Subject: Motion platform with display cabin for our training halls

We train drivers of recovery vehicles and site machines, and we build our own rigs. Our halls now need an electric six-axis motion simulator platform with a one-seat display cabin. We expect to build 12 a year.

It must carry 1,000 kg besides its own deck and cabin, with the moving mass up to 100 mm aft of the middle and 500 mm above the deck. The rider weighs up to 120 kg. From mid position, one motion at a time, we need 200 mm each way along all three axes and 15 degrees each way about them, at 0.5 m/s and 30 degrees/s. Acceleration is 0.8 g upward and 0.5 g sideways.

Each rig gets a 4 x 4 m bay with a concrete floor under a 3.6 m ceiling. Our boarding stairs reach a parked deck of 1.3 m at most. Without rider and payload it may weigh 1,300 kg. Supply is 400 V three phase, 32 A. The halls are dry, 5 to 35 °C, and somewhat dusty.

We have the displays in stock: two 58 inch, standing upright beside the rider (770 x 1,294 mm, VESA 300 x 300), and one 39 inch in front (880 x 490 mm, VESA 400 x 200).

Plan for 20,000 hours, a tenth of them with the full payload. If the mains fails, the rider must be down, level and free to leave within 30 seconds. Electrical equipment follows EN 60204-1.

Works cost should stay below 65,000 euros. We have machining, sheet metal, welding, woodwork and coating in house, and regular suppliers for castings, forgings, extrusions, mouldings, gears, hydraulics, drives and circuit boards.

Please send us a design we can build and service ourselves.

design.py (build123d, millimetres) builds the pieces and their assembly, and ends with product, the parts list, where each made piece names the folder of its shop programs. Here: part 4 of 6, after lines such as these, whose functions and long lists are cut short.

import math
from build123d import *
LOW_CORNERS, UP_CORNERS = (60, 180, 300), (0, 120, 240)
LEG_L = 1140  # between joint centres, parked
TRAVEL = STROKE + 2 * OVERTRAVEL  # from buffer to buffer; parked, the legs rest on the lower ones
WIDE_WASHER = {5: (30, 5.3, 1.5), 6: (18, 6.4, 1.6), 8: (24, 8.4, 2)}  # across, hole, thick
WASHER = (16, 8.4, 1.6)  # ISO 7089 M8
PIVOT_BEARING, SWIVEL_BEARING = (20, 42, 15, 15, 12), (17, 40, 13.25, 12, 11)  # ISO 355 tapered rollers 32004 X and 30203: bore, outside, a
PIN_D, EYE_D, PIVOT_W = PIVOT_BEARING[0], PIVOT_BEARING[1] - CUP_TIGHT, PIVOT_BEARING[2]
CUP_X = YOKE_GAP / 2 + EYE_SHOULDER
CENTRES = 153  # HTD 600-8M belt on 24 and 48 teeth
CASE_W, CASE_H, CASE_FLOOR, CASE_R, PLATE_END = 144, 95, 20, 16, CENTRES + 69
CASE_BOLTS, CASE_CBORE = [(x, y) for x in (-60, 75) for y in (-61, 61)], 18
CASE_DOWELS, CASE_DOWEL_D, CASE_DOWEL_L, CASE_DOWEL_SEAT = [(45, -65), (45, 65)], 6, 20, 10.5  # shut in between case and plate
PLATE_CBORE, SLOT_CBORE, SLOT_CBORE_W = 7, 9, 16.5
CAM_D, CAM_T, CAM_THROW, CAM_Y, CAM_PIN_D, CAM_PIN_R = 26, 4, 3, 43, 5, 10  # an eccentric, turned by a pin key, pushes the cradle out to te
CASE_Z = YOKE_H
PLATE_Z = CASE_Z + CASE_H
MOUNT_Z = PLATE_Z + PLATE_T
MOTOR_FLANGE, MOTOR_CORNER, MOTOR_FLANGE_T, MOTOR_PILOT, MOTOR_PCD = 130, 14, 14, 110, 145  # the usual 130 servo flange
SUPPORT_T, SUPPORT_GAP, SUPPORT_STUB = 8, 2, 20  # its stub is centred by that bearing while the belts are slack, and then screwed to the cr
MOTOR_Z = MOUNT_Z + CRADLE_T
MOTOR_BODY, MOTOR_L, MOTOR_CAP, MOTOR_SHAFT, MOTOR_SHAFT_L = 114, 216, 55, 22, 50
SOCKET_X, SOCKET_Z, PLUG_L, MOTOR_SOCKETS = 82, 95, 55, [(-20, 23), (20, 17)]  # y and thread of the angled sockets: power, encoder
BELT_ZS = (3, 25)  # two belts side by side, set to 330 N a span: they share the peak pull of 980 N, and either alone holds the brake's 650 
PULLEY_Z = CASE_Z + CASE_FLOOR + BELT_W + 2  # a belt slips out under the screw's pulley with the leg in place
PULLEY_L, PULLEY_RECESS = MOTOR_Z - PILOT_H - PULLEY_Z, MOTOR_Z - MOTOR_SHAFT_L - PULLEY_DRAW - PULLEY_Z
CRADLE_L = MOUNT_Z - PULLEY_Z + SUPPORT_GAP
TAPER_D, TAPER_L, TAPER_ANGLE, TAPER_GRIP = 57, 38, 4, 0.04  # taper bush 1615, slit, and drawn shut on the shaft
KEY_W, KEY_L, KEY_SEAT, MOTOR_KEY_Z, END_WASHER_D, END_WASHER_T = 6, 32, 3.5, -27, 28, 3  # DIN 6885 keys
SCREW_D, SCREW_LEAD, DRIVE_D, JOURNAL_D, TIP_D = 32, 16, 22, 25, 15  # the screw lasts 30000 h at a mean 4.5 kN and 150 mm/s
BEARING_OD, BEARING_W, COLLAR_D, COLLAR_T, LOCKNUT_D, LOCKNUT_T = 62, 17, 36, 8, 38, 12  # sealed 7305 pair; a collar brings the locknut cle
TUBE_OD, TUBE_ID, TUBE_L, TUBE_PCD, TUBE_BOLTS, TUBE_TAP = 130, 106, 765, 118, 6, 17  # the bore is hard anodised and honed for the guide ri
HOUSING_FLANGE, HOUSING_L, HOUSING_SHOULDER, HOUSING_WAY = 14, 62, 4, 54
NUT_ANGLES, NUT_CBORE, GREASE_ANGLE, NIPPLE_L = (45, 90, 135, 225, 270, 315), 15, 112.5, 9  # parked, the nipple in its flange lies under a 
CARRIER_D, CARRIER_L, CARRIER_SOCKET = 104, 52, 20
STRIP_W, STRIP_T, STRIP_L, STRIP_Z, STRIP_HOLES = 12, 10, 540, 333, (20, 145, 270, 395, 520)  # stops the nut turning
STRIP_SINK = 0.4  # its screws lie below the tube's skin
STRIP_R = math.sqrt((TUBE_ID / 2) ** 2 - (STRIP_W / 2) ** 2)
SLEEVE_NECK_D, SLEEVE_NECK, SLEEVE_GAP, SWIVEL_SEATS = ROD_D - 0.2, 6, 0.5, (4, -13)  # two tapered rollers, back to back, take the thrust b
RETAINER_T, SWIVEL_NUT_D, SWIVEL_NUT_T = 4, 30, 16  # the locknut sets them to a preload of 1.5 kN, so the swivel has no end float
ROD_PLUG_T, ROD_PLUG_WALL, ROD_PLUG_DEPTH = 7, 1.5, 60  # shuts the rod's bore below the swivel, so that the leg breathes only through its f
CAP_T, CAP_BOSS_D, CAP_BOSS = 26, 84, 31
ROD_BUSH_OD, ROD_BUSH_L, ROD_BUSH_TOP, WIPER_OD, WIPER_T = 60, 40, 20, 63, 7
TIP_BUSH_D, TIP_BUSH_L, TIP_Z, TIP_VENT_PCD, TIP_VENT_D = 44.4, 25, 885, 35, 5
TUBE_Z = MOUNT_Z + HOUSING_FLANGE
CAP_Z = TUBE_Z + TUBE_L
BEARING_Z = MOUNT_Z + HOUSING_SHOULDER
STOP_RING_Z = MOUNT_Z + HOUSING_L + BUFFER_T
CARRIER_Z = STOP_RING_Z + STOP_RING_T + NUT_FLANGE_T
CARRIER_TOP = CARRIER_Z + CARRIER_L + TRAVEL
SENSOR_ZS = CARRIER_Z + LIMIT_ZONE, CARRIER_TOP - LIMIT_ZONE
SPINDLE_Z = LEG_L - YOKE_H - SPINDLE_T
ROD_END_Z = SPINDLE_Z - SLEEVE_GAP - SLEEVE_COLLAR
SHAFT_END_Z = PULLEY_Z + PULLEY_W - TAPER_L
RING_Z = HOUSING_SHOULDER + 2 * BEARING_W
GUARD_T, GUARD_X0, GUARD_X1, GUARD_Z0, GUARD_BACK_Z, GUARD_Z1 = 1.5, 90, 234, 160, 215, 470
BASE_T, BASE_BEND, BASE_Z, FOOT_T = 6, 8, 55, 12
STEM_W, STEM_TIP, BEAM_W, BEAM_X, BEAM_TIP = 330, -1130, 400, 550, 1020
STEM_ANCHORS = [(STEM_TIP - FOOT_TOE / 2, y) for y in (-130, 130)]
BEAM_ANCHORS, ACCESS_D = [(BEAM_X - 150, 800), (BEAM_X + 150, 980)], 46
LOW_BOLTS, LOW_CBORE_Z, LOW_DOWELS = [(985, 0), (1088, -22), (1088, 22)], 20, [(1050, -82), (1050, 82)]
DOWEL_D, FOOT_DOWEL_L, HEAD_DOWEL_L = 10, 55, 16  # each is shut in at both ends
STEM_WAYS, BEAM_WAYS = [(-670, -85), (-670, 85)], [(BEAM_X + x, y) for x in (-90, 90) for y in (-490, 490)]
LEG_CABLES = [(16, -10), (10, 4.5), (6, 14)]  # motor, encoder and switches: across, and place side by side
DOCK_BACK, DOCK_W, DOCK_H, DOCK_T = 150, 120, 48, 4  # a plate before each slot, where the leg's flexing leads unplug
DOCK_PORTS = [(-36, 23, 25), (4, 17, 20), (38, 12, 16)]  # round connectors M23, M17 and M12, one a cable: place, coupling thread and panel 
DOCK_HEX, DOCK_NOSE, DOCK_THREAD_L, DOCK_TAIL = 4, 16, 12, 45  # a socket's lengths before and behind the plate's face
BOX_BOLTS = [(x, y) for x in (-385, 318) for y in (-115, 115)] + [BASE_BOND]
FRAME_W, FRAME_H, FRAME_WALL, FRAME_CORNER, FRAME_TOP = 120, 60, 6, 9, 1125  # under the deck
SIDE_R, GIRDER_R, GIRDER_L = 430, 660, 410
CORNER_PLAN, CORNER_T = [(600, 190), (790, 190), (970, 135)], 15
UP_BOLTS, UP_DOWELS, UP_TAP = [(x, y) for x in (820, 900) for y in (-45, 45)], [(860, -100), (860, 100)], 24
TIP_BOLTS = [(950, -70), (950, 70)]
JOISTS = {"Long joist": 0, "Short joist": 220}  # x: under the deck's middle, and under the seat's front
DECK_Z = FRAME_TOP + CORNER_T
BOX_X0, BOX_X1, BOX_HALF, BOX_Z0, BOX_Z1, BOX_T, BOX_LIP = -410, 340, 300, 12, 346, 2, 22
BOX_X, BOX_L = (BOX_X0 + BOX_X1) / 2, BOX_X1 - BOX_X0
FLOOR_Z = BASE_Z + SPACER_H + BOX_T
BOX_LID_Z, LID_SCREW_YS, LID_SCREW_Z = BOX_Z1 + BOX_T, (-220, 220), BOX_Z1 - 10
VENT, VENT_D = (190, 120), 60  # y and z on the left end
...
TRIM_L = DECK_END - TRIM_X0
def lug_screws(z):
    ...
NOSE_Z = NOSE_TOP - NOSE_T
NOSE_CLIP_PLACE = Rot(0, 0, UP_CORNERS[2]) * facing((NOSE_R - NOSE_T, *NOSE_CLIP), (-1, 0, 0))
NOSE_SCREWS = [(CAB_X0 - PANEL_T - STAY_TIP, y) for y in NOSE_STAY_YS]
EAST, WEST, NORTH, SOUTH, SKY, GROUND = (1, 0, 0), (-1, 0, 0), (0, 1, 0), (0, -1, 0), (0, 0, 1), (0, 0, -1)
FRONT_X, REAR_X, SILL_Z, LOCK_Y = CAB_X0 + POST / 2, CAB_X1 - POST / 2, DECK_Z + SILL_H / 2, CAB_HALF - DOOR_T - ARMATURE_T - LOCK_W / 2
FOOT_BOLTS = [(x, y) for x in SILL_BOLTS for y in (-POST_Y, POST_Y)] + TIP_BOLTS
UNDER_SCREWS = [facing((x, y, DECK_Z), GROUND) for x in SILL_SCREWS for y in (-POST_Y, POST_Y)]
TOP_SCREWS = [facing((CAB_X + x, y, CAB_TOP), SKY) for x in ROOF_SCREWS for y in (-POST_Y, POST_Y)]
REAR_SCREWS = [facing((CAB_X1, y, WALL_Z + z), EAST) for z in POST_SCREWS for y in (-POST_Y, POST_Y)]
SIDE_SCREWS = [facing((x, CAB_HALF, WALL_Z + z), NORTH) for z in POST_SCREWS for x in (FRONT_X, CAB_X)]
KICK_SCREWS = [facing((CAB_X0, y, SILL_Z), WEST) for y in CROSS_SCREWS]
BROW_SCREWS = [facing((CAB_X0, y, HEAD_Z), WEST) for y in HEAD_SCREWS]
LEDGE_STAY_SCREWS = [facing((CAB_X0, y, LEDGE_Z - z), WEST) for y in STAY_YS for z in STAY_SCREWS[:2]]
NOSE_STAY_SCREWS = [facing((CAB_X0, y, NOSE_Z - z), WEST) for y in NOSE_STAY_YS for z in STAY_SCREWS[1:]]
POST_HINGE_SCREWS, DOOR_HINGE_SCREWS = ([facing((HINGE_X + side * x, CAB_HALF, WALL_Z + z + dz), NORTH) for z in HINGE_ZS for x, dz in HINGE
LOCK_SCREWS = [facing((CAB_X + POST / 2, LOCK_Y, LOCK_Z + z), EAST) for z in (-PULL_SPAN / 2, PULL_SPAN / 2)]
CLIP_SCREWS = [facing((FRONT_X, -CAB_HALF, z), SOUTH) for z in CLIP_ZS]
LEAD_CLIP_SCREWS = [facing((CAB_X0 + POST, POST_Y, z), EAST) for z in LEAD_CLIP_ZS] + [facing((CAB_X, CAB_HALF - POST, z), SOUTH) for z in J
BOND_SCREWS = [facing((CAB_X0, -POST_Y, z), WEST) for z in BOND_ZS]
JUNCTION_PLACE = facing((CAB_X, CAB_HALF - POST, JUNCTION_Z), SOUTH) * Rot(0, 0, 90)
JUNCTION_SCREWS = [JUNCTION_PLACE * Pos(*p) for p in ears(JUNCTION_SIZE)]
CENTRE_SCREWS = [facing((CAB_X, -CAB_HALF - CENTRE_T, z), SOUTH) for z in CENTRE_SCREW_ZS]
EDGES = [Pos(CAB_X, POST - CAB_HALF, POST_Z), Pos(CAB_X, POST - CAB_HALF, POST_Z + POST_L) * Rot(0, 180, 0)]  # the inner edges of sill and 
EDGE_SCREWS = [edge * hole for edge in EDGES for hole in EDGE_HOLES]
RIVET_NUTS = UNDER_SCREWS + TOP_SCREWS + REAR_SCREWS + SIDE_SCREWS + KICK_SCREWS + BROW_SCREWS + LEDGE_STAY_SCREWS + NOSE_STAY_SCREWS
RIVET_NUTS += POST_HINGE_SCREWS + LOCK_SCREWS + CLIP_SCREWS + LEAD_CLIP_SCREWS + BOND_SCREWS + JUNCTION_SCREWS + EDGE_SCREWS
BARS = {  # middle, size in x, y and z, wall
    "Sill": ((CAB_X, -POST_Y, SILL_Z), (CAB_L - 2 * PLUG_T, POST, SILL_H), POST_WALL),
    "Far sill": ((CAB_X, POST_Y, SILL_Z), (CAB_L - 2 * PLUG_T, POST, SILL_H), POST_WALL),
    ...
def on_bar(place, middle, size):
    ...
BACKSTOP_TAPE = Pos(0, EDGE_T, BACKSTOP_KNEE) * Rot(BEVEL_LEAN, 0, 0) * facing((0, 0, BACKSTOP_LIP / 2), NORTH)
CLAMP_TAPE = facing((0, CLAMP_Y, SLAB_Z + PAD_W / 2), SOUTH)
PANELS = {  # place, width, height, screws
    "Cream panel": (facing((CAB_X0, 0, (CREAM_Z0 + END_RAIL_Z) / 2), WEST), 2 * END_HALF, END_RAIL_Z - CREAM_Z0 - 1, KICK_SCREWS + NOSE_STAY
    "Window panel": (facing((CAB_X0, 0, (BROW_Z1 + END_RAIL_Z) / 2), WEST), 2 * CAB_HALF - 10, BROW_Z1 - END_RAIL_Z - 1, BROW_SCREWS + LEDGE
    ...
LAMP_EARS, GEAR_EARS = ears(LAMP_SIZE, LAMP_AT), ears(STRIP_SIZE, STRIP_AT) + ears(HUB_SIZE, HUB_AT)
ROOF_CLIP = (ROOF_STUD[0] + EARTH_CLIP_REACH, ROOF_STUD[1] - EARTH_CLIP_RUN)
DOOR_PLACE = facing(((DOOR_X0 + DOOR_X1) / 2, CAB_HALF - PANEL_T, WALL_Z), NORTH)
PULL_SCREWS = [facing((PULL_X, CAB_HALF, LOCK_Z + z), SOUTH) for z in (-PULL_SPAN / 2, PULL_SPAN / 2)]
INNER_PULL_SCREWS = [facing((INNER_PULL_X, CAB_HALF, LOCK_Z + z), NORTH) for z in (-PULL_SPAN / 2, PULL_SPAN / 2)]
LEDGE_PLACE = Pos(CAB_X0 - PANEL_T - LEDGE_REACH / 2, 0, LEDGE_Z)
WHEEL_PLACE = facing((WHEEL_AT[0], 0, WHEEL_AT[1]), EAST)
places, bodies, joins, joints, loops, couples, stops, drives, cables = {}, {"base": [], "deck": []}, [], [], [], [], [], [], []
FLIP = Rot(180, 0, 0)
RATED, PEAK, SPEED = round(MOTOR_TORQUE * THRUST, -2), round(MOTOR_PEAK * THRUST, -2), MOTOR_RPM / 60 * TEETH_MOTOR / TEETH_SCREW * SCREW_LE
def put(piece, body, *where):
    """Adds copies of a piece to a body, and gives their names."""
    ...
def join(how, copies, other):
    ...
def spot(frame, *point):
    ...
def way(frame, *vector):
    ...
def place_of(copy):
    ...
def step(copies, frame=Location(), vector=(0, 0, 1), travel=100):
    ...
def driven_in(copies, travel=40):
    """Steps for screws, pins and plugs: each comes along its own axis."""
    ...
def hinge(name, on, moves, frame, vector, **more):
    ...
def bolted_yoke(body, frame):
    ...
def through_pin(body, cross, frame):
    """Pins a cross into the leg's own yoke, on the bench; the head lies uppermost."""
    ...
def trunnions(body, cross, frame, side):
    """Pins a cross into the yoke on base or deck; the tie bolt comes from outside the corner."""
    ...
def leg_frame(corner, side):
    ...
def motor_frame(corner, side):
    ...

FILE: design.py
def build_leg(n, corner, side):
    """Leg n with its joints and drive; the steps that build it on the bench."""
    cardan, frame = leg_frame(corner, side), motor_frame(corner, side)
    top = cardan * Pos(0, 0, LEG_L)
    leg, rod, screw, motor, swivel = (f"{name} {n}" for name in ("cylinder", "rod", "screw", "motor", "swivel"))
    up, down = (0, 0, 1), (0, 0, -1)

    def at(z, x=0, y=0):
        return frame * Pos(x, y, z)

    # Screw, thrust bearings and nut
    housing = put("Bearing housing", leg, at(MOUNT_Z))
    outers = put("Thrust bearing outer ring", leg, at(BEARING_Z), at(BEARING_Z + BEARING_W))
    inners = put("Thrust bearing inner ring", screw, at(BEARING_Z), at(BEARING_Z + BEARING_W))
    ring = put("Lock ring", leg, at(MOUNT_Z + RING_Z))
    collars = put("Thrust collar", screw, at(BEARING_Z + 2 * BEARING_W), at(BEARING_Z - COLLAR_T))
    shaft, nut = put("Ball screw", screw, at(SHAFT_END_Z)), put("Ball nut", rod, at(CARRIER_Z))
    locknut = put("Locknut", screw, at(BEARING_Z - COLLAR_T - LOCKNUT_T))
    buffers = put("Buffer", leg, at(MOUNT_Z + HOUSING_L), at(CARRIER_TOP))
    carrier, stop_ring = put("Carrier", rod, at(CARRIER_Z)), put("Stop ring", rod, at(STOP_RING_Z))
    shoe = put("Guide shoe", rod, at(CARRIER_Z) * SHOE_PLANE.location)
    guides = put("Guide ring", rod, *[at(CARRIER_Z + z) for z in GUIDE_ZS])
    nut_screws = put("Screw M8x60", rod, *[at(CARRIER_Z + CARRIER_L - NUT_CBORE, *p) for p in NUT_HOLES])
    tip = put("Tip bush", screw, at(TIP_Z))
    tip_washer = put("End washer", screw, at(TIP_Z + TIP_BUSH_L))
    tip_screw = put("Screw M6x16", screw, at(TIP_Z + TIP_BUSH_L + END_WASHER_T))
    ram = put("Rod", rod, at(CARRIER_Z + CARRIER_L))
    nipple = put("Grease nipple", rod, at(CARRIER_Z) * NIPPLE_PLACE)
    join("glue", buffers[:1], housing)
    join("snap", guides, carrier)
    join("press", shoe, carrier)
    core = [{"group": f"carrier {n}", "steps": [{"put": carrier}, step(guides[:1], frame, down, 30), step(guides[1:], frame, up, 30), *driven_in(shoe, 20)]},
            {"put": shaft + nut}, *driven_in(nipple), step(stop_ring, frame, down, 230), step([f"@carrier {n}"], frame, up, 600), *driven_in(nut_screws, 80), step(tip, frame, up, 40),
            step(tip_washer, frame, up, 20), *driven_in(tip_screw), step(ram, frame, up, 570), step(collars[:1], frame, down, 120)]

    # Tube and front cap
    tube, key = put("Tube", leg, at(TUBE_Z)), put("Guide key", leg, at(STRIP_Z, STRIP_R))
    key_screws = put("Key screw", leg, *[at(TUBE_Z) * on_tube(STRIP_Z + z) * Pos(0, 0, -STRIP_SINK) for z in STRIP_HOLES])
    fittings = [put(piece, leg, at(TUBE_Z) * place)[0] for piece, (place, _) in zip(("Limit switch", "Limit switch", "Breather", "Port plug", "Grease nipple"), TUBE_PORTS)]
    cap = put("Front cap", leg, at(CAP_Z))
    bush, wiper = put("Rod bush", leg, at(CAP_Z + ROD_BUSH_TOP - ROD_BUSH_L)), put("Wiper", leg, at(CAP_Z + CAP_BOSS - WIPER_T))
    cap_screws = put("Screw M6x40", leg, *[at(CAP_Z + CAP_T, *p) for p in TUBE_HOLES])
    join("press", bush + wiper, cap)
    join("glue", buffers[1:], cap)

    # Swivel
    sleeve, rod_plug = put("Swivel sleeve", rod, at(ROD_END_Z)), put("Rod plug", rod, at(ROD_END_Z - ROD_PLUG_DEPTH))
    upper, lower = at(ROD_END_Z + SWIVEL_SEATS[0]), at(ROD_END_Z + SWIVEL_SEATS[1]) * FLIP
    cups = put("Pivot bearing cup", rod, upper) + put("Swivel bearing cup", rod, lower)
    cones = put("Pivot bearing cone", swivel, upper) + put("Swivel bearing cone", swivel, lower)
    spindle = put("Swivel spindle", swivel, cardan * Pos(0, 0, SPINDLE_Z))
    retainer = put("Swivel retainer", swivel, lower * Pos(0, 0, SWIVEL_BEARING[2]))
    swivel_nut = put("Swivel locknut", swivel, lower * Pos(0, 0, SWIVEL_BEARING[2] + RETAINER_T))
    join("press", rod_plug, ram)
    join("press", cups, sleeve)
    join("press", cones[:1], spindle)

    # Motor and belt
    plate, case, cover = put("Drive plate", leg, at(PLATE_Z)), put("Belt case", leg, at(CASE_Z)), put("Belt cover", leg, frame * Pos(COVER_AT))
    tube_screws = put("Screw M6x35", leg, *[at(PLATE_Z + PLATE_CBORE, *p) * FLIP for p in TUBE_HOLES])
    stator, rotor = put("Servo motor", leg, at(MOTOR_Z, CENTRES)), put("Motor rotor", motor, at(MOTOR_Z, CENTRES))
    cradle, support = put("Motor cradle", leg, at(MOUNT_Z, CENTRES)), put("Pulley support", leg, at(MOUNT_Z - CRADLE_L, CENTRES))
    support_screws = put("Screw M6x20", leg, *[at(MOUNT_Z - CRADLE_L - SUPPORT_T, CENTRES + x, y) * FLIP for x, y in CRADLE_HOLES])
    slots = [at(PLATE_Z + SLOT_CBORE, CENTRES + x, y) * FLIP for x, y in MOTOR_HOLES]
    motor_washers, motor_screws = put("Washer M8", leg, *slots), put("Screw M8x45", leg, *lifted(slots, WASHER[2]))
    motor_nuts = put("Nut M8", leg, *[at(MOTOR_Z + MOTOR_FLANGE_T, CENTRES + x, y) for x, y in MOTOR_HOLES])
    keys = put("Screw key", screw, at(SHAFT_END_Z + TAPER_L / 2, DRIVE_D / 2 - KEY_SEAT)) + put("Motor key", motor, at(MOTOR_Z + MOTOR_KEY_Z, CENTRES + MOTOR_SHAFT / 2 - KEY_SEAT))
    wheel, taper, pinion = put("Screw pulley", screw, at(PULLEY_Z)), put("Taper bush", screw, at(SHAFT_END_Z)), put("Motor pulley", motor, at(PULLEY_Z, CENTRES))
    recess = at(PULLEY_Z + PULLEY_RECESS - END_WASHER_T, CENTRES)
    washer, end_screw = put("End washer", motor, recess), put("Screw M6x16", motor, recess * FLIP)
    belts = put("Belt", leg, *[at(PULLEY_Z + z) for z in BELT_ZS])
    needles = put("Pulley bearing", motor, at(PULLEY_Z, CENTRES))
    join("press", needles, pinion)
    cam, cam_screw = put("Tension cam", leg, at(MOUNT_Z, *CAM_AT)), put("Screw M6x16", leg, at(MOUNT_Z + CAM_T, *CAM_AT))
    join("clamp", taper, shaft)
    dowels = put("Case dowel", leg, *[at(PLATE_Z + CASE_DOWEL_L / 2, *p) * FLIP for p in CASE_DOWELS])
    case_screws = put("Screw M8x90", leg, *[at(CASE_Z + CASE_CBORE, *p) * FLIP for p in CASE_BOLTS])
    plugs = [put(piece, leg, at(MOTOR_Z + SOCKET_Z - 12, CENTRES + SOCKET_X, y))[0] for piece, (y, _) in zip(("Motor plug", "Encoder plug"), MOTOR_SOCKETS)]
    splitter = put("Switch splitter", leg, at(CASE_Z + CASE_FLOOR / 2, -CASE_W / 2) * Plane((0, 0, 0), (0, 1, 0), (-1, 0, 0)).location)
    splitter_screws = put("Screw M5x25", leg, *[at(CASE_Z) * hole * Pos(0, 0, 16) for hole in CASE_END_HOLES])
    for inner, outer in ((ring, housing), (ram, carrier), (sleeve, ram), (tip_screw, shaft), (end_screw, rotor)):
        join("glue", inner, outer)  # thread locker

    steps = [
        {"group": f"screw unit {n}", "steps": core},
        {"group": f"barrel {n}", "steps": [{"put": tube}, {"put": key, "path": [way(frame, -5, 0, 0), way(frame, 0, 0, 780)]}, *driven_in(key_screws + fittings)]},
        {"group": f"cap {n}", "steps": [{"put": cap}, step(bush, frame, down, 120), step(wiper, frame, up, 20), step(buffers[1:], frame, down, 20)]},
        {"group": f"rod end {n}", "steps": [{"put": sleeve}, step([cups[0], cones[0]], frame, up, 30), step(spindle, frame, up, 80), step([cups[1], cones[1]], frame, down, 50), *one_by_one(retainer + swivel_nut, 30)]},
        {"group": f"keyed motor {n}", "steps": [{"put": stator + rotor}, step(keys[1:], frame, (1, 0, 0), 12)]},
        {"group": f"belts {n}", "steps": [{"put": pinion}, step(washer, frame, down, 40), step(needles, frame, down, 30),
                                          *({"put": [belt], "path": [way(frame, CENTRES, 0, 0), way(frame, 0, 0, -60)]} for belt in belts[::-1])]},
        {"put": housing}, step([outers[0], inners[0]], frame, up, 70), step([outers[1], inners[1]], frame, up, 70), step(ring, frame, up, 40), step(buffers[:1], frame, up, 20),
        step([f"@screw unit {n}"], frame, up, 220), step(collars[1:], frame, down, 80), step(locknut, frame, down, 80),
        step([f"@barrel {n}"], frame, up, 880), step(plate, frame, down, 60), *driven_in(tube_screws, 50),
        step([f"@cap {n}"], frame, up, 180), *driven_in(cap_screws), step(rod_plug, frame, up, 70), step([f"@rod end {n}"], frame, up, 70),
        step(cradle, frame, up, 80), step([f"@keyed motor {n}"], frame, up, 80), *driven_in(motor_washers), *driven_in(motor_screws, 50), *driven_in(motor_nuts, 250), step(keys[:1], frame, (1, 0, 0), 12),
        step(wheel + taper, frame, down, 70), step([f"@belts {n}"], frame, down, 90), *driven_in(end_screw, 50), step(support, frame, down, 30), *driven_in(support_screws),
        step(cam, frame, up, 20), *driven_in(cam_screw),  # with the motor's nuts eased, the cam shifts motor, cradle and support as one
        *driven_in(dowels), step(case, frame, down, 70), *driven_in(case_screws, 100), step(cover, frame, (1, 0, 0), 150), step(splitter, frame, (-1, 0, 0), 20), *driven_in(splitter_screws),
        step(plugs, frame, down, 15), *bolted_yoke(leg, cardan * Rot(0, 0, 90) * FLIP), *bolted_yoke(swivel, top * Rot(0, 0, 90)),
    ]
    flanks = [at(PLATE_Z) * hole for hole in PLATE_SIDE_HOLES]
    if corner == 300:
        guard, lid = put("Motor guard", leg, frame), put("Guard lid", leg, frame)
        guard_screws = put("Button screw M5x12", leg, *lifted(flanks, 2 * GUARD_T))
        lid_screws = put("Short tapping screw", leg, *[at(z, x, s * (GUARD_HALF + GUARD_T)) * Rot(-90 * s, 0, 0) for x, z in LID_HOLES for s in (-1, 1)])
        steps += [step(guard, frame, up, 320), *driven_in(guard_screws), step(lid, frame, (1, 0, 0), 80), *driven_in(lid_screws)]
    else:
        steps += tappers(leg, flanks, GUARD_T, "Button screw M5x10")

    # Cardan crosses
    low, high = f"lower cross {n}", f"upper cross {n}"
    steps += [step(put("Cross", low, cardan), cardan, down, 70), *through_pin(leg, low, cardan), step(put("Cross", high, top), cardan, up, 70), *through_pin(swivel, high, top)]

    # The cardans have no stops: their ranges are what the six strokes can ask, from buffer to buffer
    hinge(f"lower pivot {n}", "base", low, cardan, (1, 0, 0), range=[-33, 33])
    hinge(f"lower swing {n}", low, leg, cardan, (0, 1, 0), range=[-33, 33])
    joints.append({"name": f"leg {n}", "type": "slide", "on": leg, "moves": rod, "at": spot(frame, 0, 0, CAP_Z), "axis": way(frame, *up), "range": [0, TRAVEL]})
    hinge(f"screw {n}", leg, screw, at(BEARING_Z + BEARING_W), up)
    hinge(f"motor {n}", leg, motor, at(MOUNT_Z, CENTRES), up)
    hinge(f"twist {n}", rod, swivel, at(ROD_END_Z), up)
    hinge(f"upper swing {n}", swivel, high, top, (0, 1, 0), range=[-46, 46])
    if n == 1:
        hinge("upper pivot 1", high, "deck", top, (1, 0, 0), range=[-46, 46])
    else:
        loops.extend({"between": [high, "deck"], "at": spot(top, x, 0, 0), "axis": way(top, 1, 0, 0)} for x in (-CUP_X - PIVOT_W / 2, CUP_X + PIVOT_W / 2))
    couples.append({"follows": f"screw {n}", "drive": f"leg {n}", "ratio": -360 / SCREW_LEAD, "between": shaft + nut, "unit": True})
    couples.extend({"follows": f"motor {n}", "drive": f"screw {n}", "between": pinion + wheel, "belt": belt} for belt in belts)
    stops.append({"joint": f"leg {n}", "at": 0, "between": stop_ring + buffers[:1]})
    stops.append({"joint": f"leg {n}", "at": TRAVEL, "between": carrier + buffers[1:]})
    drives.append({"joint": f"leg {n}", "by": stator + rotor, "rated": RATED, "peak": PEAK, "speed": SPEED, "brake": True})
    return steps


def build_base():
    stem, beam = put("Stem", "base", Location()), put("Cross beam", "base", Location())
    feet = put("Stem foot", "base", Pos(*STEM_FOOT)) + put("Beam foot", "base", Pos(*BEAM_FOOT), Pos(BEAM_FOOT[0], -BEAM_FOOT[1], FOOT_T) * FLIP)
    ends = put("Stem end", "base", Plane((STEM_TIP + BASE_T, 0, FOOT_T), (0, 1, 0), (1, 0, 0)).location)
    ends += put("Beam end", "base", *[Plane((BEAM_X, s * (BEAM_TIP - BASE_T), FOOT_T), (s, 0, 0), (0, -s, 0)).location for s in (1, -1)])
    bosses = put("Boss", "base", *[Pos(*p, FOOT_T) for p in round_corners(LOW_BOLTS, (180, 60, 300))])
    docks = put("Dock plate", "base", *DOCKS)
    join("weld", bosses[:3] + ends[:1] + feet[:1] + docks[:2] + beam, stem)  # MAG fillets
    join("weld", bosses[3:] + ends[1:] + feet[1:] + docks[2:], beam)
    below = Rot(180, 0, 0)
    steps = [{"group": "base frame", "steps": [{"put": stem}, step(beam, vector=(1, 0, 0)), step(bosses, below), step(ends, below), step(feet, below), step(docks)]}, {"put": ["@base frame"]}]
    anchors = put("Anchor", "base", *[Pos(*p, FOOT_T) for p in STEM_ANCHORS + [(x, s * y) for x, y in BEAM_ANCHORS for s in (-1, 1)]])
    dowels = put("Foot dowel", "base", *[Pos(*p, FOOT_T) for p in round_corners(LOW_DOWELS, LOW_CORNERS)])
    blocks = put("Foot block", "base", *[Rot(0, 0, a) * Pos(0, 0, BASE_Z) for a in LOW_CORNERS])
    bolts = put("Screw M16x50", "base", *[Pos(*p, BASE_Z + LOW_CBORE_Z) for p in round_corners(LOW_BOLTS, LOW_CORNERS)])
    guards = put("Edge guard", "base", *[Pos(*p, BASE_Z) for p in STEM_WAYS], *[Pos(*p, BASE_Z) * Rot(0, 0, 90) for p in BEAM_WAYS])
    join("snap", guards[:2], stem)
    join("snap", guards[2:], beam)
    sockets = [copy for k, piece in enumerate(("Foot socket", "Foot encoder socket", "Foot switch socket")) for copy in put(piece, "base", *dock_ports(k))]
    nuts = [copy for k, piece in enumerate(("Gland nut M25", "Gland nut M20", "Gland nut")) for copy in put(piece, "base", *[place * FLIP for place in dock_ports(k, -DOCK_T)])]
    # The sockets' fixed cables are laid into the open underside while the base is on trestles, before it is anchored
    steps += [step(guards), *driven_in(sockets, 50), *driven_in(nuts, 50), step(anchors), step(dowels), step(blocks), step(bolts)]
    for leg in LEGS:
        steps += bolted_yoke("base", yoke_seats(*leg)[0].location)
    return steps


def build_frame():
    middle = FRAME_TOP - FRAME_H / 2
    sides = put("Frame side", "deck", *[Rot(0, 0, a) * Pos(SIDE_R, 0, middle) for a in LOW_CORNERS])
    girders = put("Girder", "deck", *[Rot(0, 0, a) * Pos(GIRDER_R + FRAME_W / 2, 0, middle) for a in UP_CORNERS])
    plates = put("Corner plate", "deck", *[Rot(0, 0, a) * Pos(0, 0, FRAME_TOP) for a in UP_CORNERS])
    for k in range(3):
        join("weld", [sides[k], sides[k - 1], plates[k]], [girders[k]])  # MAG fillets
        join("weld", [sides[k], sides[k - 1]], [plates[k]])
    joists = [put(name, "deck", Pos(x, 0, middle))[0] for name, x in JOISTS.items()]
    for side in sides[::2]:
        join("weld", joists, [side])
    blocks = put("Head block", "deck", *[Rot(0, 0, a) * Pos(0, 0, FRAME_TOP) * FLIP for a in UP_CORNERS])
    dowels = put("Head dowel", "deck", *[Pos(*p, FRAME_TOP - HEAD_DOWEL_L / 2) for p in round_corners(UP_DOWELS, UP_CORNERS)])
    bolts = put("Screw M12x35", "deck", *[Pos(*p, DECK_Z) for p in round_corners(UP_BOLTS, UP_CORNERS)])
    for k, plate in enumerate(plates):
        join("press", dowels[2 * k : 2 * k + 2], [plate])  # m6 in H7: it holds them until the block shuts them in
    steps = [{"put": sides}, step(girders), step(joists), step(plates), step(dowels, FLIP), step(blocks, FLIP), step(bolts)]
    for girder, a in zip(girders, UP_CORNERS):
        plugs = put("Girder plug", "deck", *[Rot(0, 0, a) * facing((GIRDER_R + FRAME_W / 2, s * GIRDER_L / 2, middle), (0, s, 0)) for s in (-1, 1)])
        join("press", plugs, [girder])
        steps += driven_in(plugs, 20)
    for leg in LEGS:
        steps += bolted_yoke("deck", yoke_seats(*leg)[1].location)
    return steps


def lifted(where, height):
    return [place * Pos(0, 0, height) for place in where]


def tappers(body, where, height, piece="Short tapping screw"):
    return driven_in(put(piece, body, *lifted(where, height)))


def frame_screws(where, height):
    """Button screws into the cabin frame's rivet nuts, through what is height thick."""
    return tappers("deck", where, height, f"Button screw M5x{16 if height < 5 else 20}")


def bolted(body, heads, grip, length):
    """M5 button screws, with lock nuts behind what is grip thick."""
    return tappers(body, heads, 0, f"Button screw M5x{length}") + driven_in(put("Nut M5", body, *[place * FLIP for place in lifted(heads, -grip)]), 15)


def one_by_one(copies, travel):
    return [s for copy in copies for s in driven_in([copy], travel)]


def build_box():
    """The control box, wired on the bench; it stays open until the legs are plugged in."""
    body, back, floor = put("Box body", "base", Location()), put("Box back", "base", BACK_PLACE.location), put("Box floor", "base", FLOOR_PLACE)
    join("weld", back + floor, body)  # spot welds
    standoffs = put("Standoff", "base", *[Pos(*p, FLOOR_Z - BOX_T) for p in BOARD_POSTS])
    studs = put("Earth stud", "base", *[Pos(*p, FLOOR_Z - BOX_T) for p in EARTH_STUDS + BAR_STUDS])
    join("press", standoffs + studs, floor)  # clinched
    board = put("Switch board", "base", Pos(*BOARD_AT, BOARD_Z))
    board_screws = put("Screw M3x6", "base", *[Pos(*p, BOARD_Z + BOARD_T) for p in BOARD_POSTS])
    units = [copy for name, (_, where) in LUG_UNITS.items() for copy in put(name, "base", *where)]
    rails = [put(name, "base", place)[0] for name, place in RAILS.items()]
    gear = [put(name, "base", Pos(unit[0], RAIL_Y, FLOOR_Z + RAIL_H))[0] for name, unit in RAIL_UNITS.items()] + put("Contactor", "base", Pos(SECOND_CONTACTOR, RAIL_Y, FLOOR_Z + RAIL_H))
    brakes = put("Dynamic brake", "base", *[Pos(x, BRAKE_Y, FLOOR_Z + RAIL_H) for x in DRIVE_XS])
    join("snap", gear, rails[:1])
    join("snap", brakes, rails[1:])
    upright = BRACKET_PLACE * BRACKET_FACE
    short_rail, supply = put("Supply rail", "base", upright), put("Power supply", "base", SUPPLY_PLACE)
    join("snap", supply, short_rail)
    bracket = [{"put": put("Supply bracket", "base", BRACKET_PLACE)}, *driven_in(short_rail), *bolted("base", [upright * screw * Pos(0, 0, 1) for screw in rail_screws("Supply rail")], 1 + BRACKET_T, 12)]
    grilles, rear = ([facing((x, BOX_HALF, z), NORTH) for x, z in points] for points in (BOX_FANS, (INLET, *HOST_SOCKETS)))
    front = [facing((x, -BOX_HALF, z), SOUTH) for x, z in (MAIN_SWITCH, *GLANDS)]
    fans, inlet = put("Fan", "base", *lifted(grilles, -BOX_T - FAN_T)), put("Mains inlet", "base", rear[0])
    outside = put("Panel socket", "base", *rear[1:]) + put("Cable gland", "base", *front[1:]) + put("Main switch", "base", front[0]) + put("Vent", "base", facing((BOX_X0, *VENT), WEST))
    inside = put("Gland nut", "base", *[place * Pos(0, 0, -BOX_T) * FLIP for place in (*rear[1:], *front[1:])])
    block = put("Main switch block", "base", front[0] * Pos(0, 0, -BOX_T))
    join("snap", outside[-1:], body)
    bench = [
        {"put": floor}, step(standoffs + studs, FLIP, travel=30), step(body, vector=SOUTH, travel=620), step(back, vector=NORTH, travel=40),
        step(put("Earth bar", "base", Pos(*EARTH_BAR_AT, FLOOR_Z))), step(put("Nut M6", "base", *[Pos(*p, FLOOR_Z) for p in EARTH_STUDS], *[Pos(*p, FLOOR_Z + EARTH_BAR_SIZE[2]) for p in BAR_STUDS])),
        {"group": "supply bracket", "steps": bracket}, step(["@supply bracket"], travel=300), *tappers("base", [Pos(*p, FLOOR_Z) for p in BRACKET_HOLES], BRACKET_T),
        {"put": supply, "path": [[10, 0, 0], [0, 0, 300]]},
        step(units + rails + board + put("Cable entry", "base", *ENTRIES), travel=300), *driven_in(board_screws),
        *tappers("base", [Pos(*p, FLOOR_Z) for p in ENTRY_HOLES], ENTRY_FOOT),
        *tappers("base", [Pos(*p, FLOOR_Z) for p in UNIT_SCREWS], 2), *tappers("base", [Pos(*p, FLOOR_Z) for p in RAIL_HOLES], 1), step(gear + brakes, travel=300),
        step(fans, travel=260), *tappers("base", [place * Pos(*p) for place in grilles for p in square_of(FAN_HOLES)], 0, "Tapping screw"), *driven_in(inlet),
        *tappers("base", [rear[0] * Pos(*p) for p in square_of(INLET_HOLES)], 4, "Tapping screw"), *driven_in(outside), *driven_in(inside, 12), step(block, vector=NORTH, travel=14),
    ]
    spacers = put("Spacer", "base", *[Pos(*p, BASE_Z) for p in BOX_BOLTS])
    bolts = put("Screw M6x30", "base", *[Pos(*p, FLOOR_Z) for p in BOX_BOLTS])
    return [step(spacers), {"group": "control box", "steps": bench}, step(["@control box"]), *driven_in(bolts)]


def close_box():
    """The lid goes on, and comes off, between the legs."""
    lid, stud = put("Box lid", "base", Pos(BOX_X, 0, BOX_LID_Z)), put("Earth stud", "base", Pos(*LID_STUD, BOX_LID_Z + BOX_T) * FLIP)
    join("press", stud, lid)  # clinched
    earthing = [{"put": lid}, step(stud), step(put("Nut M6", "base", Pos(*LID_STUD, BOX_LID_Z) * FLIP), FLIP)]
    lid_screws = [facing((x, y, LID_SCREW_Z), normal) for x, normal in ((BOX_X0, WEST), (BOX_X1, EAST)) for y in LID_SCREW_YS]
    return [{"group": "lid", "steps": earthing}, {"put": ["@lid"], "path": [[0, 0, 40], [1700, 0, 0]]}, *tappers("base", lid_screws, BOX_T)]

def build_deck():
    """Deck boards, seat and controls."""
    boards = put("Far deck board", "deck", Pos(0, 0, FRAME_TOP)) + put("Near deck board", "deck", Pos(0, 0, FRAME_TOP))
    screws = put("Deck screw", "deck", *[Pos(*p, DECK_Z) for p in DECK_SCREWS])
    trims = put("Deck trim", "deck", *[Pos(0, s * (DECK_HALF + TRIM_T), DECK_Z + TRIM_T) * Pos(TRIM_X0 + TRIM_L / 2, 0) * Rot(0, 0, 90 - 90 * s) * FLIP for s in (1, -1)])
    for trim, board in zip(trims, boards):
        join("glue", [trim], [board])  # elastic polyurethane
    pedestal, desk = Pos(SEAT_X, 0, DECK_Z), Pos(CONSOLE_X, 0, DECK_Z)
    platform, top = pedestal * Pos(0, 0, SEAT_STAND[2]), desk * Pos(0, 0, CONSOLE_STAND[2])
    cushion = platform * Pos(0, 0, SLIDER_H)
    runners = put("Seat slider", "seat", platform) + put("Seat runner", "deck", *[platform * Pos(0, side * SEAT_HOLES[1] / 2) for side in (-1, 1)])
    chair = [{"put": put("Seat", "seat", cushion)}, step(runners, FLIP), *driven_in(put("Button screw M8x16", "seat", *[cushion * Pos(*p, -STAND_T) * FLIP for p in grid_of(SEAT_HOLES)]), 50),
             step(put("Seat stand", "deck", pedestal), FLIP), *driven_in(put("Nut M8", "deck", *[platform * Pos(*p, -STAND_T) * FLIP for p in grid_of(RUNNER_STUDS)]))]
    joints.append({"name": "seat", "type": "slide", "on": "deck", "moves": "seat", "at": spot(platform, 0, -SEAT_HOLES[1] / 2, RUNNER_H / 2), "axis": [1, 0, 0], "range": [-SEAT_SLIDE, SEAT_SLIDE], "holds_by": runners[:2]})
    stops.extend({"joint": "seat", "at": end, "between": runners[:2]} for end in (-SEAT_SLIDE, SEAT_SLIDE))
    console, wheel = put("Console", "deck", desk), put("Wheel base", "deck", top) + put("Steering wheel", "wheel", top * WHEEL_PLACE)
    grommet = put("Console grommet", "deck", top * Pos(*CONSOLE_WAY))
    join("snap", grommet, console)
    rib = put("Console rib", "deck", desk * facing((-STAND_T / 2, 0, 0), EAST))
    join("weld", rib, console)  # MAG stitches
    controls = [{"put": console}, step(rib, vector=EAST, travel=150), step(wheel + grommet),
                *driven_in(put("Button screw M8x16", "deck", *[top * Pos(*p, -STAND_T) * FLIP for p in grid_of(WHEEL_HOLES)]))]
    stop = [{"put": put("Stop bracket", "deck", Pos(*STOP_AT, DECK_Z))}, step(put("Stop button", "deck", STOP_PLACE)), step(put("Stop contact block", "deck", STOP_PLACE * Pos(0, 0, -STAND_T)), FLIP, travel=20)]
    hinge("steering", "deck", "wheel", top * WHEEL_PLACE, (0, 0, 1), holds_by="hand")
    pedals = put("Pedals", "deck", Pos(PEDAL_X, 0, DECK_Z))
    bolts = [bolt for piece, points in (("Screw M8x35", BOARD_BOLTS), ("Screw M8x30", STEEL_BOLTS)) for bolt in put(piece, "deck", *[Pos(*p, DECK_Z + STAND_T) for p in points])]
    washers = put("Wide washer M8", "deck", *[Pos(*p, FRAME_TOP) * FLIP for p in BOARD_BOLTS])
    nuts = put("Nut M8", "deck", *[Pos(*p, FRAME_TOP - WIDE_WASHER[8][2]) * FLIP for p in BOARD_BOLTS])
    return [step(boards[:1]), step(boards[1:]), *driven_in(screws), step(trims), {"group": "seat", "steps": chair}, step(["@seat"]), {"group": "controls", "steps": controls}, step(["@controls"]),
            {"group": "stop", "steps": stop}, step(["@stop"]), step(pedals), *driven_in(bolts), *one_by_one(washers + nuts, 150)]


def washered(where, d, length):
    """Button screws on wide washers."""
    return driven_in(put(f"Wide washer M{d}", "deck", *where)) + tappers("deck", where, WIDE_WASHER[d][2], f"Button screw M{d}x{length}")


def hang_display(piece, place, vesa_screw, vesa, thickness, plugs, box):
    """A display with its plugs and receiver; the steps after it stands in its place."""
    display = put(piece, "deck", place)
    extras = put("Display plug", "deck", *[place * Pos(*p) for p in plugs]), put("Display receiver", "deck", place * Pos(*box))
    join("press", extras[0] + extras[1], display)  # plugged in and latched
    return display, washered([place * Pos(*p, thickness) for p in grid_of(vesa)], *vesa_screw) + driven_in(extras[0] + extras[1], 15)


def build_cabin():
    frame = {name: put(name, "deck", Pos(BARS[name][0])) for name in BARS}
    sills, tops = frame["Sill"] + frame["Far sill"], frame["Top rail"] + frame["Far top rail"]
    near, far = frame["Near front post"] + frame["Near rear post"], frame["Far front post"] + frame["Hinge post"] + frame["Jamb"]
    lows, heads = frame["Front sill"] + frame["Rear sill"], frame["Front head rail"] + frame["Rear head rail"]
    straps = put("Strap", "deck", *[facing((x + dx, SCREEN_BACK, WALL_Z), SOUTH) for x in SCREEN_XS for dx in (-VESA[0] / 2, VESA[0] / 2)])
    for k, posts in enumerate((near + frame["Centre post"], far)):  # MAG fillets
        join("weld", posts + lows, [sills[k]])
        join("weld", posts + heads, [tops[k]])
    join("weld", near + straps + frame["Centre post"], frame["Mid rail"])
    join("weld", near[:1] + far[:1], frame["End rail"])
    backstops = put("Display backstop", "deck", *EDGES)
    join("weld", backstops[:1], sills)  # MAG stitches
    join("weld", backstops[1:], tops)
    welding = [{"put": sills}, step(lows), step(near + far), step(frame["End rail"], vector=WEST), step(frame["Mid rail"], vector=SOUTH), step(tops), step(heads), step(frame["Centre post"], vector=SOUTH), step(straps + backstops, vector=NORTH)]
    nuts = put("Rivet nut", "deck", *RIVET_NUTS)
    for name, (middle, size, _) in BARS.items():
        join("stake", [nut for nut in nuts if on_bar(place_of(nut), middle, size)], frame[name])
    steps = [{"group": "cabin frame", "steps": welding + driven_in(nuts, 20)}, step(["@cabin frame"], travel=1100)]
    steps += one_by_one(put("Screw M10x16", "deck", *[Pos(*p, DECK_Z + POST_WALL) for p in FOOT_BOLTS]), 200) + washered(lifted(UNDER_SCREWS, CORNER_T), 5, 30)
    steps += driven_in(put("Lead clip", "deck", *LEAD_CLIP_SCREWS)) + frame_screws(LEAD_CLIP_SCREWS, 2 * CLIP_T)
    steps += driven_in(put("Earth tag", "deck", *BOND_SCREWS)) + frame_screws(BOND_SCREWS, 1)
    steps += driven_in(put("Terminal box", "deck", JUNCTION_PLACE)) + frame_screws(JUNCTION_SCREWS, ROOF_EAR_T)
    steps += driven_in(put("Wide washer M5", "deck", *CENTRE_SCREWS)) + tappers("deck", CENTRE_SCREWS, WIDE_WASHER[5][2])
    for piece, rails, z in (("Sill plug", sills, SILL_Z), ("Rail plug", tops, HEAD_Z)):
        for rail, y in zip(rails, (-POST_Y, POST_Y)):
            plugs = put(piece, "deck", facing((CAB_X0 + PLUG_T, y, z), WEST), facing((CAB_X1 - PLUG_T, y, z), EAST))
            join("press", plugs, [rail])
            steps += driven_in(plugs, 20)

    clamps = put("Display clamp", "deck", *EDGES)
    tapes = put("Edge tape", "deck", *[edge * place for place in (BACKSTOP_TAPE, CLAMP_TAPE) for edge in EDGES])
    for tape, strip in zip(tapes, backstops + clamps):
        join("glue", [tape], [strip])  # self-adhesive
    steps += driven_in(tapes[:2])
    for place in SCREEN_PLACES:
        display, fitting = hang_display("Side display", place, (8, 25), VESA, STRAP_T, SCREEN_PLUGS, SCREEN_BOX)
        steps += [{"put": display, "path": [[0, 70, 0], [0, 0, 1400]]}, *fitting]
    for name, clamp, tape in zip(("lower clamp", "upper clamp"), clamps, tapes[2:]):
        steps += [{"group": name, "steps": [{"put": [clamp]}, *driven_in([tape])]}, step([f"@{name}"], vector=NORTH, travel=50)]
    steps += driven_in(put("Button screw M5x16", "deck", *lifted(EDGE_SCREWS, EDGE_T)), 100)

    walls = {name: put(name, "deck", PANELS[name][0]) for name in PANELS}
    stays = put("Stay", "deck", *[Pos(CAB_X0 - PANEL_T, y, LEDGE_Z) for y in STAY_YS], *[Pos(CAB_X0 - PANEL_T, y, NOSE_Z) for y in NOSE_STAY_YS])
    steps += [step(walls["Cream panel"] + walls["Window panel"], vector=WEST), *frame_screws(KICK_SCREWS + [BROW_SCREWS[0], BROW_SCREWS[3]], PANEL_T), step(stays, vector=WEST),
              *frame_screws(LEDGE_STAY_SCREWS + NOSE_STAY_SCREWS, PANEL_T + STAY_T), step(walls["Side panel"], vector=NORTH), *frame_screws(SIDE_SCREWS, PANEL_T)]
    steps += [step(put("Ledge", "deck", LEDGE_PLACE)), *driven_in(put("Button screw M5x8", "deck", *[Pos(CAB_X0 - PANEL_T - STAY_TIP, y, LEDGE_Z + LEDGE_T) for y in STAY_YS]))]
    display, fitting = hang_display("End display", END_PLACE, (6, 16), END_VESA, HANGER_T, END_PLUGS, END_BOX)
    hangers = put("Hanger", "deck", *[Pos(0, y) for y in HEAD_SCREWS[1:3]])
    pad = put("Display pad", "deck", END_PLACE * Pos(0, 0, -END_HUMP - END_SLAB))
    join("glue", pad, display)  # self-adhesive
    steps += [{"group": "end display", "steps": [{"put": display}, step(pad, vector=EAST), step(hangers, vector=WEST), *fitting]}, {"put": ["@end display"], "path": [[-6, 0, 0], [0, 0, 600]]},
              *frame_screws(BROW_SCREWS[1:3], PANEL_T + HANGER_T), *driven_in(put("Button screw M5x8", "deck", *[Pos(HANGER_SCREW_X, y, LEDGE_Z) * FLIP for y in HEAD_SCREWS[1:3]]))]

    lugs = put("Nose lug", "deck", *[Rot(0, 0, a) * Pos(0, 0, DECK_Z) for a in UP_CORNERS[1:]])
    nose, grommet = put("Nose", "deck", Pos(0, 0, NOSE_Z)), put("Nose grommet", "deck", Pos(*NOSE_WAY, NOSE_TOP))
    join("snap", grommet, nose)
    fitting = [{"put": nose}, *driven_in(put("Cable clip", "deck", NOSE_CLIP_PLACE)), *bolted("deck", [NOSE_CLIP_PLACE * Pos(0, 0, -NOSE_T) * FLIP], NOSE_T + 2 * CLIP_T, 12)]
    steps += [step(lugs), *driven_in(put("Screw M10x16", "deck", *[Pos(*p, DECK_Z + LUG_T) for p in round_corners(TIP_BOLTS, UP_CORNERS[1:])])),
              {"group": "nose", "steps": fitting}, {"put": ["@nose"], "path": [[0, 0, 160], [-600, 0, 0]]},
              *driven_in(put("Button screw M5x8", "deck", *[Pos(*p, NOSE_TOP) for p in NOSE_SCREWS]) + grommet), *washered(lug_screws(DECK_Z + LUG_SCREW_H), 6, 12),
              *driven_in(put("Cable clip", "deck", *CLIP_SCREWS)), *frame_screws(CLIP_SCREWS, 2 * CLIP_T)]

    vent = facing((CAB_X1 + PANEL_T, *CABIN_FAN), EAST)
    fitting = [{"put": walls["Rear panel"]}, step(put("Fan", "deck", vent * Pos(0, 0, -PANEL_T - FAN_T)), vector=WEST), *tappers("deck", [vent * Pos(*p) for p in square_of(FAN_HOLES)], 0, "Tapping screw")]
    steps += [{"group": "rear wall", "steps": fitting}, step(["@rear wall"], vector=EAST), *frame_screws(REAR_SCREWS, PANEL_T)]

    door, armature = put("Door", "door", DOOR_PLACE), put("Armature", "door", facing((PULL_X, CAB_HALF - DOOR_T, LOCK_Z), SOUTH))
    pull, lock = put("Door pull", "door", facing((PULL_X, CAB_HALF, LOCK_Z), NORTH)), put("Door lock", "deck", facing((CAB_X + POST / 2, LOCK_Y, LOCK_Z), EAST))
    knuckles = [Pos(HINGE_X, HINGE_Y, WALL_Z + z) for z in HINGE_ZS]
    leaves = put("Hinge frame leaf", "deck", *knuckles) + put("Hinge door leaf", "door", *knuckles)
    backed = [(HINGE_X - HINGE_HOLES[0][0], WALL_Z + z) for z in HINGE_ZS] + [(PULL_X, LOCK_Z), (INNER_PULL_X, LOCK_Z)]
    doublers = put("Door doubler", "door", *[facing((x, CAB_HALF - PANEL_T - DOUBLER_H / 2, z), NORTH) for x, z in backed])
    liner = put("Door liner", "door", DOOR_PLACE * Pos(0, 0, -DOUBLER_H - LINER_T))
    join("weld", doublers + liner, door)  # TIG stitches, the liner's all round
    fitting = [{"put": door}, step(doublers, vector=SOUTH), step(liner, vector=SOUTH),
               step(pull, vector=NORTH), step(armature, vector=SOUTH), *driven_in(put("Screw M6x45", "door", *lifted(PULL_SCREWS, DOOR_T + ARMATURE_T)), 50),
               step(put("Door pull", "door", facing((INNER_PULL_X, CAB_HALF - DOOR_T, LOCK_Z), SOUTH)), vector=SOUTH), *driven_in(put("Button screw M6x35", "door", *INNER_PULL_SCREWS)),
               step(leaves, vector=NORTH), *bolted("door", lifted(DOOR_HINGE_SCREWS, HINGE_T), HINGE_T + DOOR_T, 35)]
    steps += [step(lock, vector=EAST), *frame_screws(LOCK_SCREWS, 3), {"group": "door", "steps": fitting}, step(["@door"], vector=NORTH), *frame_screws(POST_HINGE_SCREWS, HINGE_T)]
    hinge("door", "deck", "door", knuckles[0], (0, 0, -1), range=[0, 172], holds_by=leaves[:: len(knuckles)])  # 30 Nm of friction, against 24 Nm of weight at a tilt of 18 degrees
    stops.append({"joint": "door", "at": 0, "between": armature + lock})

    roof = walls["Roof"]
    lamp = put("Lamp", "deck", Pos(*LAMP_AT, CAB_TOP) * FLIP)
    gear = put("Socket strip", "deck", Pos(*STRIP_AT, ROOF_Z)) + put("Video hub", "deck", Pos(*HUB_AT, ROOF_Z))
    grommets = put("Roof grommet", "deck", *[Pos(*p, ROOF_Z) for p in ROOF_WAYS])
    heads = [Pos(*p, CAB_TOP - ROOF_EAR_T) * FLIP for p in LAMP_EARS] + [Pos(*p, CAB_TOP) * FLIP for p in GEAR_EARS]
    join("snap", grommets, roof)
    stud, nut = put("Earth stud", "deck", Pos(*ROOF_STUD, CAB_TOP)), put("Nut M6", "deck", Pos(*ROOF_STUD, ROOF_Z))
    join("press", stud, roof)  # clinched
    fitting = [{"put": roof}, step(stud + lamp, FLIP), step(gear + grommets + nut), *bolted("deck", heads, PANEL_T + ROOF_EAR_T, 12),
               *driven_in(put("Earth clip", "deck", Pos(*ROOF_CLIP, ROOF_Z))), *bolted("deck", [Pos(*ROOF_CLIP, CAB_TOP) * FLIP], PANEL_T + 2 * CLIP_T, 12)]
    return steps + [{"group": "roof", "steps": fitting}, step(["@roof"]), *frame_screws(TOP_SCREWS, PANEL_T)]


BOARD_Z, ROOF_Z, SECOND_CONTACTOR = FLOOR_Z - BOX_T + STANDOFF_L, CAB_TOP + PANEL_T, RAIL_UNITS["Contactor"][0] + RAIL_UNITS["Contactor"][1] + 3
SCREEN_PLACES = [facing((x, SCREEN_BACK, WALL_Z), SOUTH) * Rot(0, 0, a) for x, a in zip(SCREEN_XS, (0, 180))]
END_PLACE = facing((END_BACK, 0, END_Z), WEST)
STOP_PLACE = Pos(*STOP_AT, DECK_Z) * Pos(0, STOP_REACH, STOP_STAND[2])
FLOOR_PLUGS = [facing((*p, d / 2), (1, -1, 0)) for p, d in zip(FLOOR_PLUGS_AT, (VIDEO_PLUG_D, USB_PLUG_D))]

order = build_base() + build_box()
# The assembly jig holds each leg at its lean, with its upper cross square, until the frame is pinned
for n, leg in enumerate(LEGS, 1):
    order += [{"group": f"leg {n}", "steps": build_leg(n, *leg)}, step([f"@leg {n}"], leg_frame(*leg), travel=90), *trunnions("base", f"lower cross {n}", leg_frame(*leg), leg[1])]
order += [{"group": "upper frame", "steps": build_frame()}, step(["@upper frame"], travel=150)]
for n, leg in enumerate(LEGS, 1):
    order += trunnions("deck", f"upper cross {n}", leg_frame(*leg) * Pos(0, 0, LEG_L), leg[1])
for k, piece in enumerate(("Foot plug", "Foot encoder plug", "Foot switch plug")):
    order += [step(put(piece, "base", place * FLIP), place, travel=20) for place in dock_ports(k, DOCK_NOSE)]
order += close_box() + build_deck() + build_cabin() + [step(put("Floor plug", "base", FLOOR_PLUGS[0]) + put("USB plug", "base", FLOOR_PLUGS[1]))]


# ======== Electrics
# 400 V three phase, 32 A: inlet, main switch, 32 A breaker, filter, two 38 A contactors in series, then to the regeneration unit and from drive to drive (8 A, 24 A peak each), all in 6 mm2.
# DC link, 560 V: shared by the drives. The regeneration unit returns a descent's energy (about 2 kW in the mean) to the mains, up to 15 kW.
# Above that, in a hard stop (30 kW, 3.5 kJ), its chopper adds the resistor's 25 kW; the resistor's cut-out goes to the safety relay.
# Earth: inlet to the earth bar, and from a screw of the bar each, in 10 mm2, to the six drives, the filter and the regeneration unit, and in 4 mm2 to the resistor and the power supply.
# The motor cables' earth cores end on their drive's earth screw. The bar lies on the floor's bare steel; studs of their own lead on to the lid, the base and the cabin's frame, and from it to the roof.
# 24 V, 20 A: power supply behind the 4 A control fuse, held up by the buffer battery, whose output passes the main switch's auxiliary pole.
# Its fused outputs feed the drives' logic (6 x 0.7 A) and brake outputs (6 x 0.8 A), controller (0.5 A), two fans (0.5 A), switch board and safety relay (0.4 A),
# and through the safety relay the coils (9 x 0.1 A) and the door lock (0.4 A): 11.7 A, and 14 A while both batteries charge.
# 48 V, 25 A: return battery, by the battery module's fuse, contactor and diode to the DC link. That contactor closes only while both mains contactors are open.
# Motor and brake n: drive n, by the thick red cable (4 x 2.5 + 2 x 1 mm2, 19 A peak). Encoder and winding sensor n: drive n, by the middle red cable. Each red cable has a plug of its own at the leg's foot.
# Dynamic brake n lies across drive n's motor terminals: its contacts are closed, and short the windings through 10 ohm a phase, unless the safety relay holds them open.
# Limit switches of leg n: splitter, thin red cable, terminal n of the switch board, ribbon to the safety relay. The controller leads the drives over EtherCAT at 1 kHz.
# The controller keeps each leg within the working stroke, 7 short of either switch; only lifting off and settling pass the lower ones.
# Past a limit switch the safety relay selects the drive's safely limited speed, 200 mm/s; a faster leg loses its torque and gets both brakes at once, whatever the controller asks.
# Stop button and door contacts: two channels in series, by the terminal box on the jamb, to the safety relay, which lets the drives slow down,
# then sets safe torque off, opens all three contactors and drops the dynamic and holding brakes. Its lock output feeds the door's magnet, by two more cores, whenever the deck is not parked.
# The desk's stop button and return key, and the contacts of the room's guard and boarding stair, plug into the first socket, the host into the second.
# Without mains, or after a stop, the holding brakes stay shut. With the stop released and the return key held, the drives run from the mains or the return battery and shorten all six strokes in proportion,
# at 25 mm/s at most: from any pose the deck is level and parked within 19 s, and the door's magnet lets go. That takes under 600 W, or 3 of the battery's 120 Wh; what the deck gives back goes to the resistor.
# If a drive has failed, the five others first go to its leg's stroke. Only with the deck so levelled, and all windings shorted, does the key lift the brakes and let it sink. With the main switch off, no brake can lift.
# Cabin, 230 V 10 A: main switch, cabin breaker with 30 mA residual-current trip, socket strip on the roof, then displays, hub and lamp; fan and wheel take 24 V from the hub.
# Video and USB: the two floor plugs to the hub, then displays, wheel and pedals.
# Each cable of several cores is drawn as one, to the face of its terminal or plug; the loops are drawn as they hang when parked
RED, SHEATH, EARTH = "#e0222e plastic", "black rubber", "green plastic"


def lay(d, finish, *corners, flowing=False):
    """A cable along corners (body, x, y, z), each rounded to five diameters, or as widely as it can be."""
    spots = [Vector(*c[1:]) for c in corners]
    runs = [b - a for a, b in zip(spots, spots[1:])]
    rooms = [run.length / (1 if k in (0, len(runs) - 1) else 2) for k, run in enumerate(runs)]
    through = [(corners[0][0], spots[0], runs[0])]
    for k, (a, b) in enumerate(zip(runs, runs[1:])):
        back = min(rooms[k], rooms[k + 1], math.inf if flowing else 5 * d * math.tan(math.radians(a.get_angle(b)) / 2) + d)
        through += [(corners[k + 1][0], spots[k + 1] - a.normalized() * back, a), (corners[k + 1][0], spots[k + 1] + b.normalized() * back, b)]
    through.append((corners[-1][0], spots[-1], runs[-1]))
    kept = through[:1] + [p for p, after in zip(through, through[1:]) if min((p[1] - after[1]).length, (p[1] - spots[0]).length) > 2] + through[-1:]
    cables.append({"d": d, "finish": finish, "through": [[body, [round(v, 2) for v in p], [round(v, 4) for v in to.normalized()]] for body, p, to in kept]})


def on(body, *points, frame=Location(), shift=(0, 0, 0)):
    return [(body, *((frame * Pos(*p)).position + shift)) for p in points]


def lay_leg(n, corner, side):
    """Three flexing leads from the leg to its foot plugs, each at least 100 longer than the widest swing asks, and three fixed ones from the sockets through the base into the box."""
    body, frame, (x, row, _) = f"cylinder {n}", motor_frame(corner, side), ENTRIES[n - 1].position
    level, hood, back = DOCK_Z, DOCK_BACK + DOCK_NOSE + PLUG_L - 10, DOCK_BACK - DOCK_TAIL
    if corner == 180:
        slot, y, beside = STEM_WAYS[0][0], -side * STEM_WAYS[1][1], Vector(0, 1, 0)
        loop = [(-1225, -side * 175, 160), (-1120, -side * 245, 25), (-1010, -side * 205, 80)]
        bow = [(-955, -side * 220, 10), (-915, -side * 295, 120), (-920, -side * 160, 150)]
        landing = [(slot - hood - 55, y, level), (slot - hood, y, level)]
        duct, across = [(slot - back, y, level), (slot - back + 16, y, level), (slot - 20, y, level), (slot + 65, y, 14), (-535, y, 14), (-440, row, 14)], beside
    else:
        s, inner, beside = (1 if corner == 60 else -1), (corner == 60) == (side > 0), Vector(1, 0, 0)
        lane, slot = BEAM_WAYS[0 if inner else -1][0], BEAM_WAYS[-1][1]
        loop = [turn((1225, side * 175, 160), corner), *([(320, s * 1080, 35), (305, s * 900, 85)] if inner else [(820, s * 920, 50), (765, s * 795, 75)])]
        bow = [(405, s * 845, 125), (420, s * 790, 215), (525, s * 755, 180)] if inner else [(605, s * 735, 75), (680, s * 625, 150), (740, s * 765, 190)]
        landing = [(lane, s * (slot + hood + 55), level), (lane, s * (slot + hood), level)]
        duct, across = [(lane, s * (slot + back), level), (lane, s * (slot + back - 16), level), (lane, s * (slot + 25), level), (lane, s * (slot - 72), 14), (lane, row, 14)], Vector(1, -s, 0)
    tail, terminal = -CASE_W / 2 - 8, (BOARD_AT[0] + TERMINAL_XS[n - 1], BOARD_AT[1] + TERMINAL_Y)
    starts = [on(body, (CENTRES + SOCKET_X, y, MOTOR_Z + SOCKET_Z - 2 - PLUG_L), (CENTRES + SOCKET_X, y / 2, 50), frame=frame) for y, _ in MOTOR_SOCKETS]
    starts.append(on(body, (tail, 0, CASE_Z + CASE_FLOOR / 2 - 17), (tail, 0, 30), frame=frame))
    ends = [[(x + dx, DRIVE_Y - DRIVE_SIZE[1] / 2 - 2, FLOOR_Z + z)] for dx, z in DRIVE_SOCKETS] + [[(*terminal, 240), (*terminal, BOARD_Z + BOARD_T)]]
    for (d, lane), (port, _, _), start, slack, end in zip(LEG_CABLES, DOCK_PORTS, starts, (loop, loop, bow), ends):
        y = row + (across * lane).Y
        lay(d, RED, *start, *on("base", *slack, shift=across * lane), *on("base", *landing, shift=beside * port), flowing=True)
        lay(d, RED, *on("base", *duct[:2], shift=beside * port), *on("base", *duct[2:], shift=across * lane), *on("base", (x, y, 14), (x, y, FLOOR_Z + 37), (x, y, end[0][2]), *end), flowing=slack is loop)
    for z, y in zip(SENSOR_ZS, (-7, 7)):
        end = -TUBE_OD / 2 - 18
        lay(4, SHEATH, *on(body, (end, 0, z), (end - 16, 0, z), (end - 16, y, z - 34), (tail + (6 if z > 400 else 0), 2 * y, z - 80), (tail, y, PLATE_Z), (tail, y, CASE_Z + CASE_FLOOR / 2 + 17), frame=frame))


def arch(d, finish, a, b, top):
    """A lead in the control box, from one terminal up, across and down to another."""
    lay(d, finish, *on("base", a, (*a[:2], top), (*b[:2], top), b))
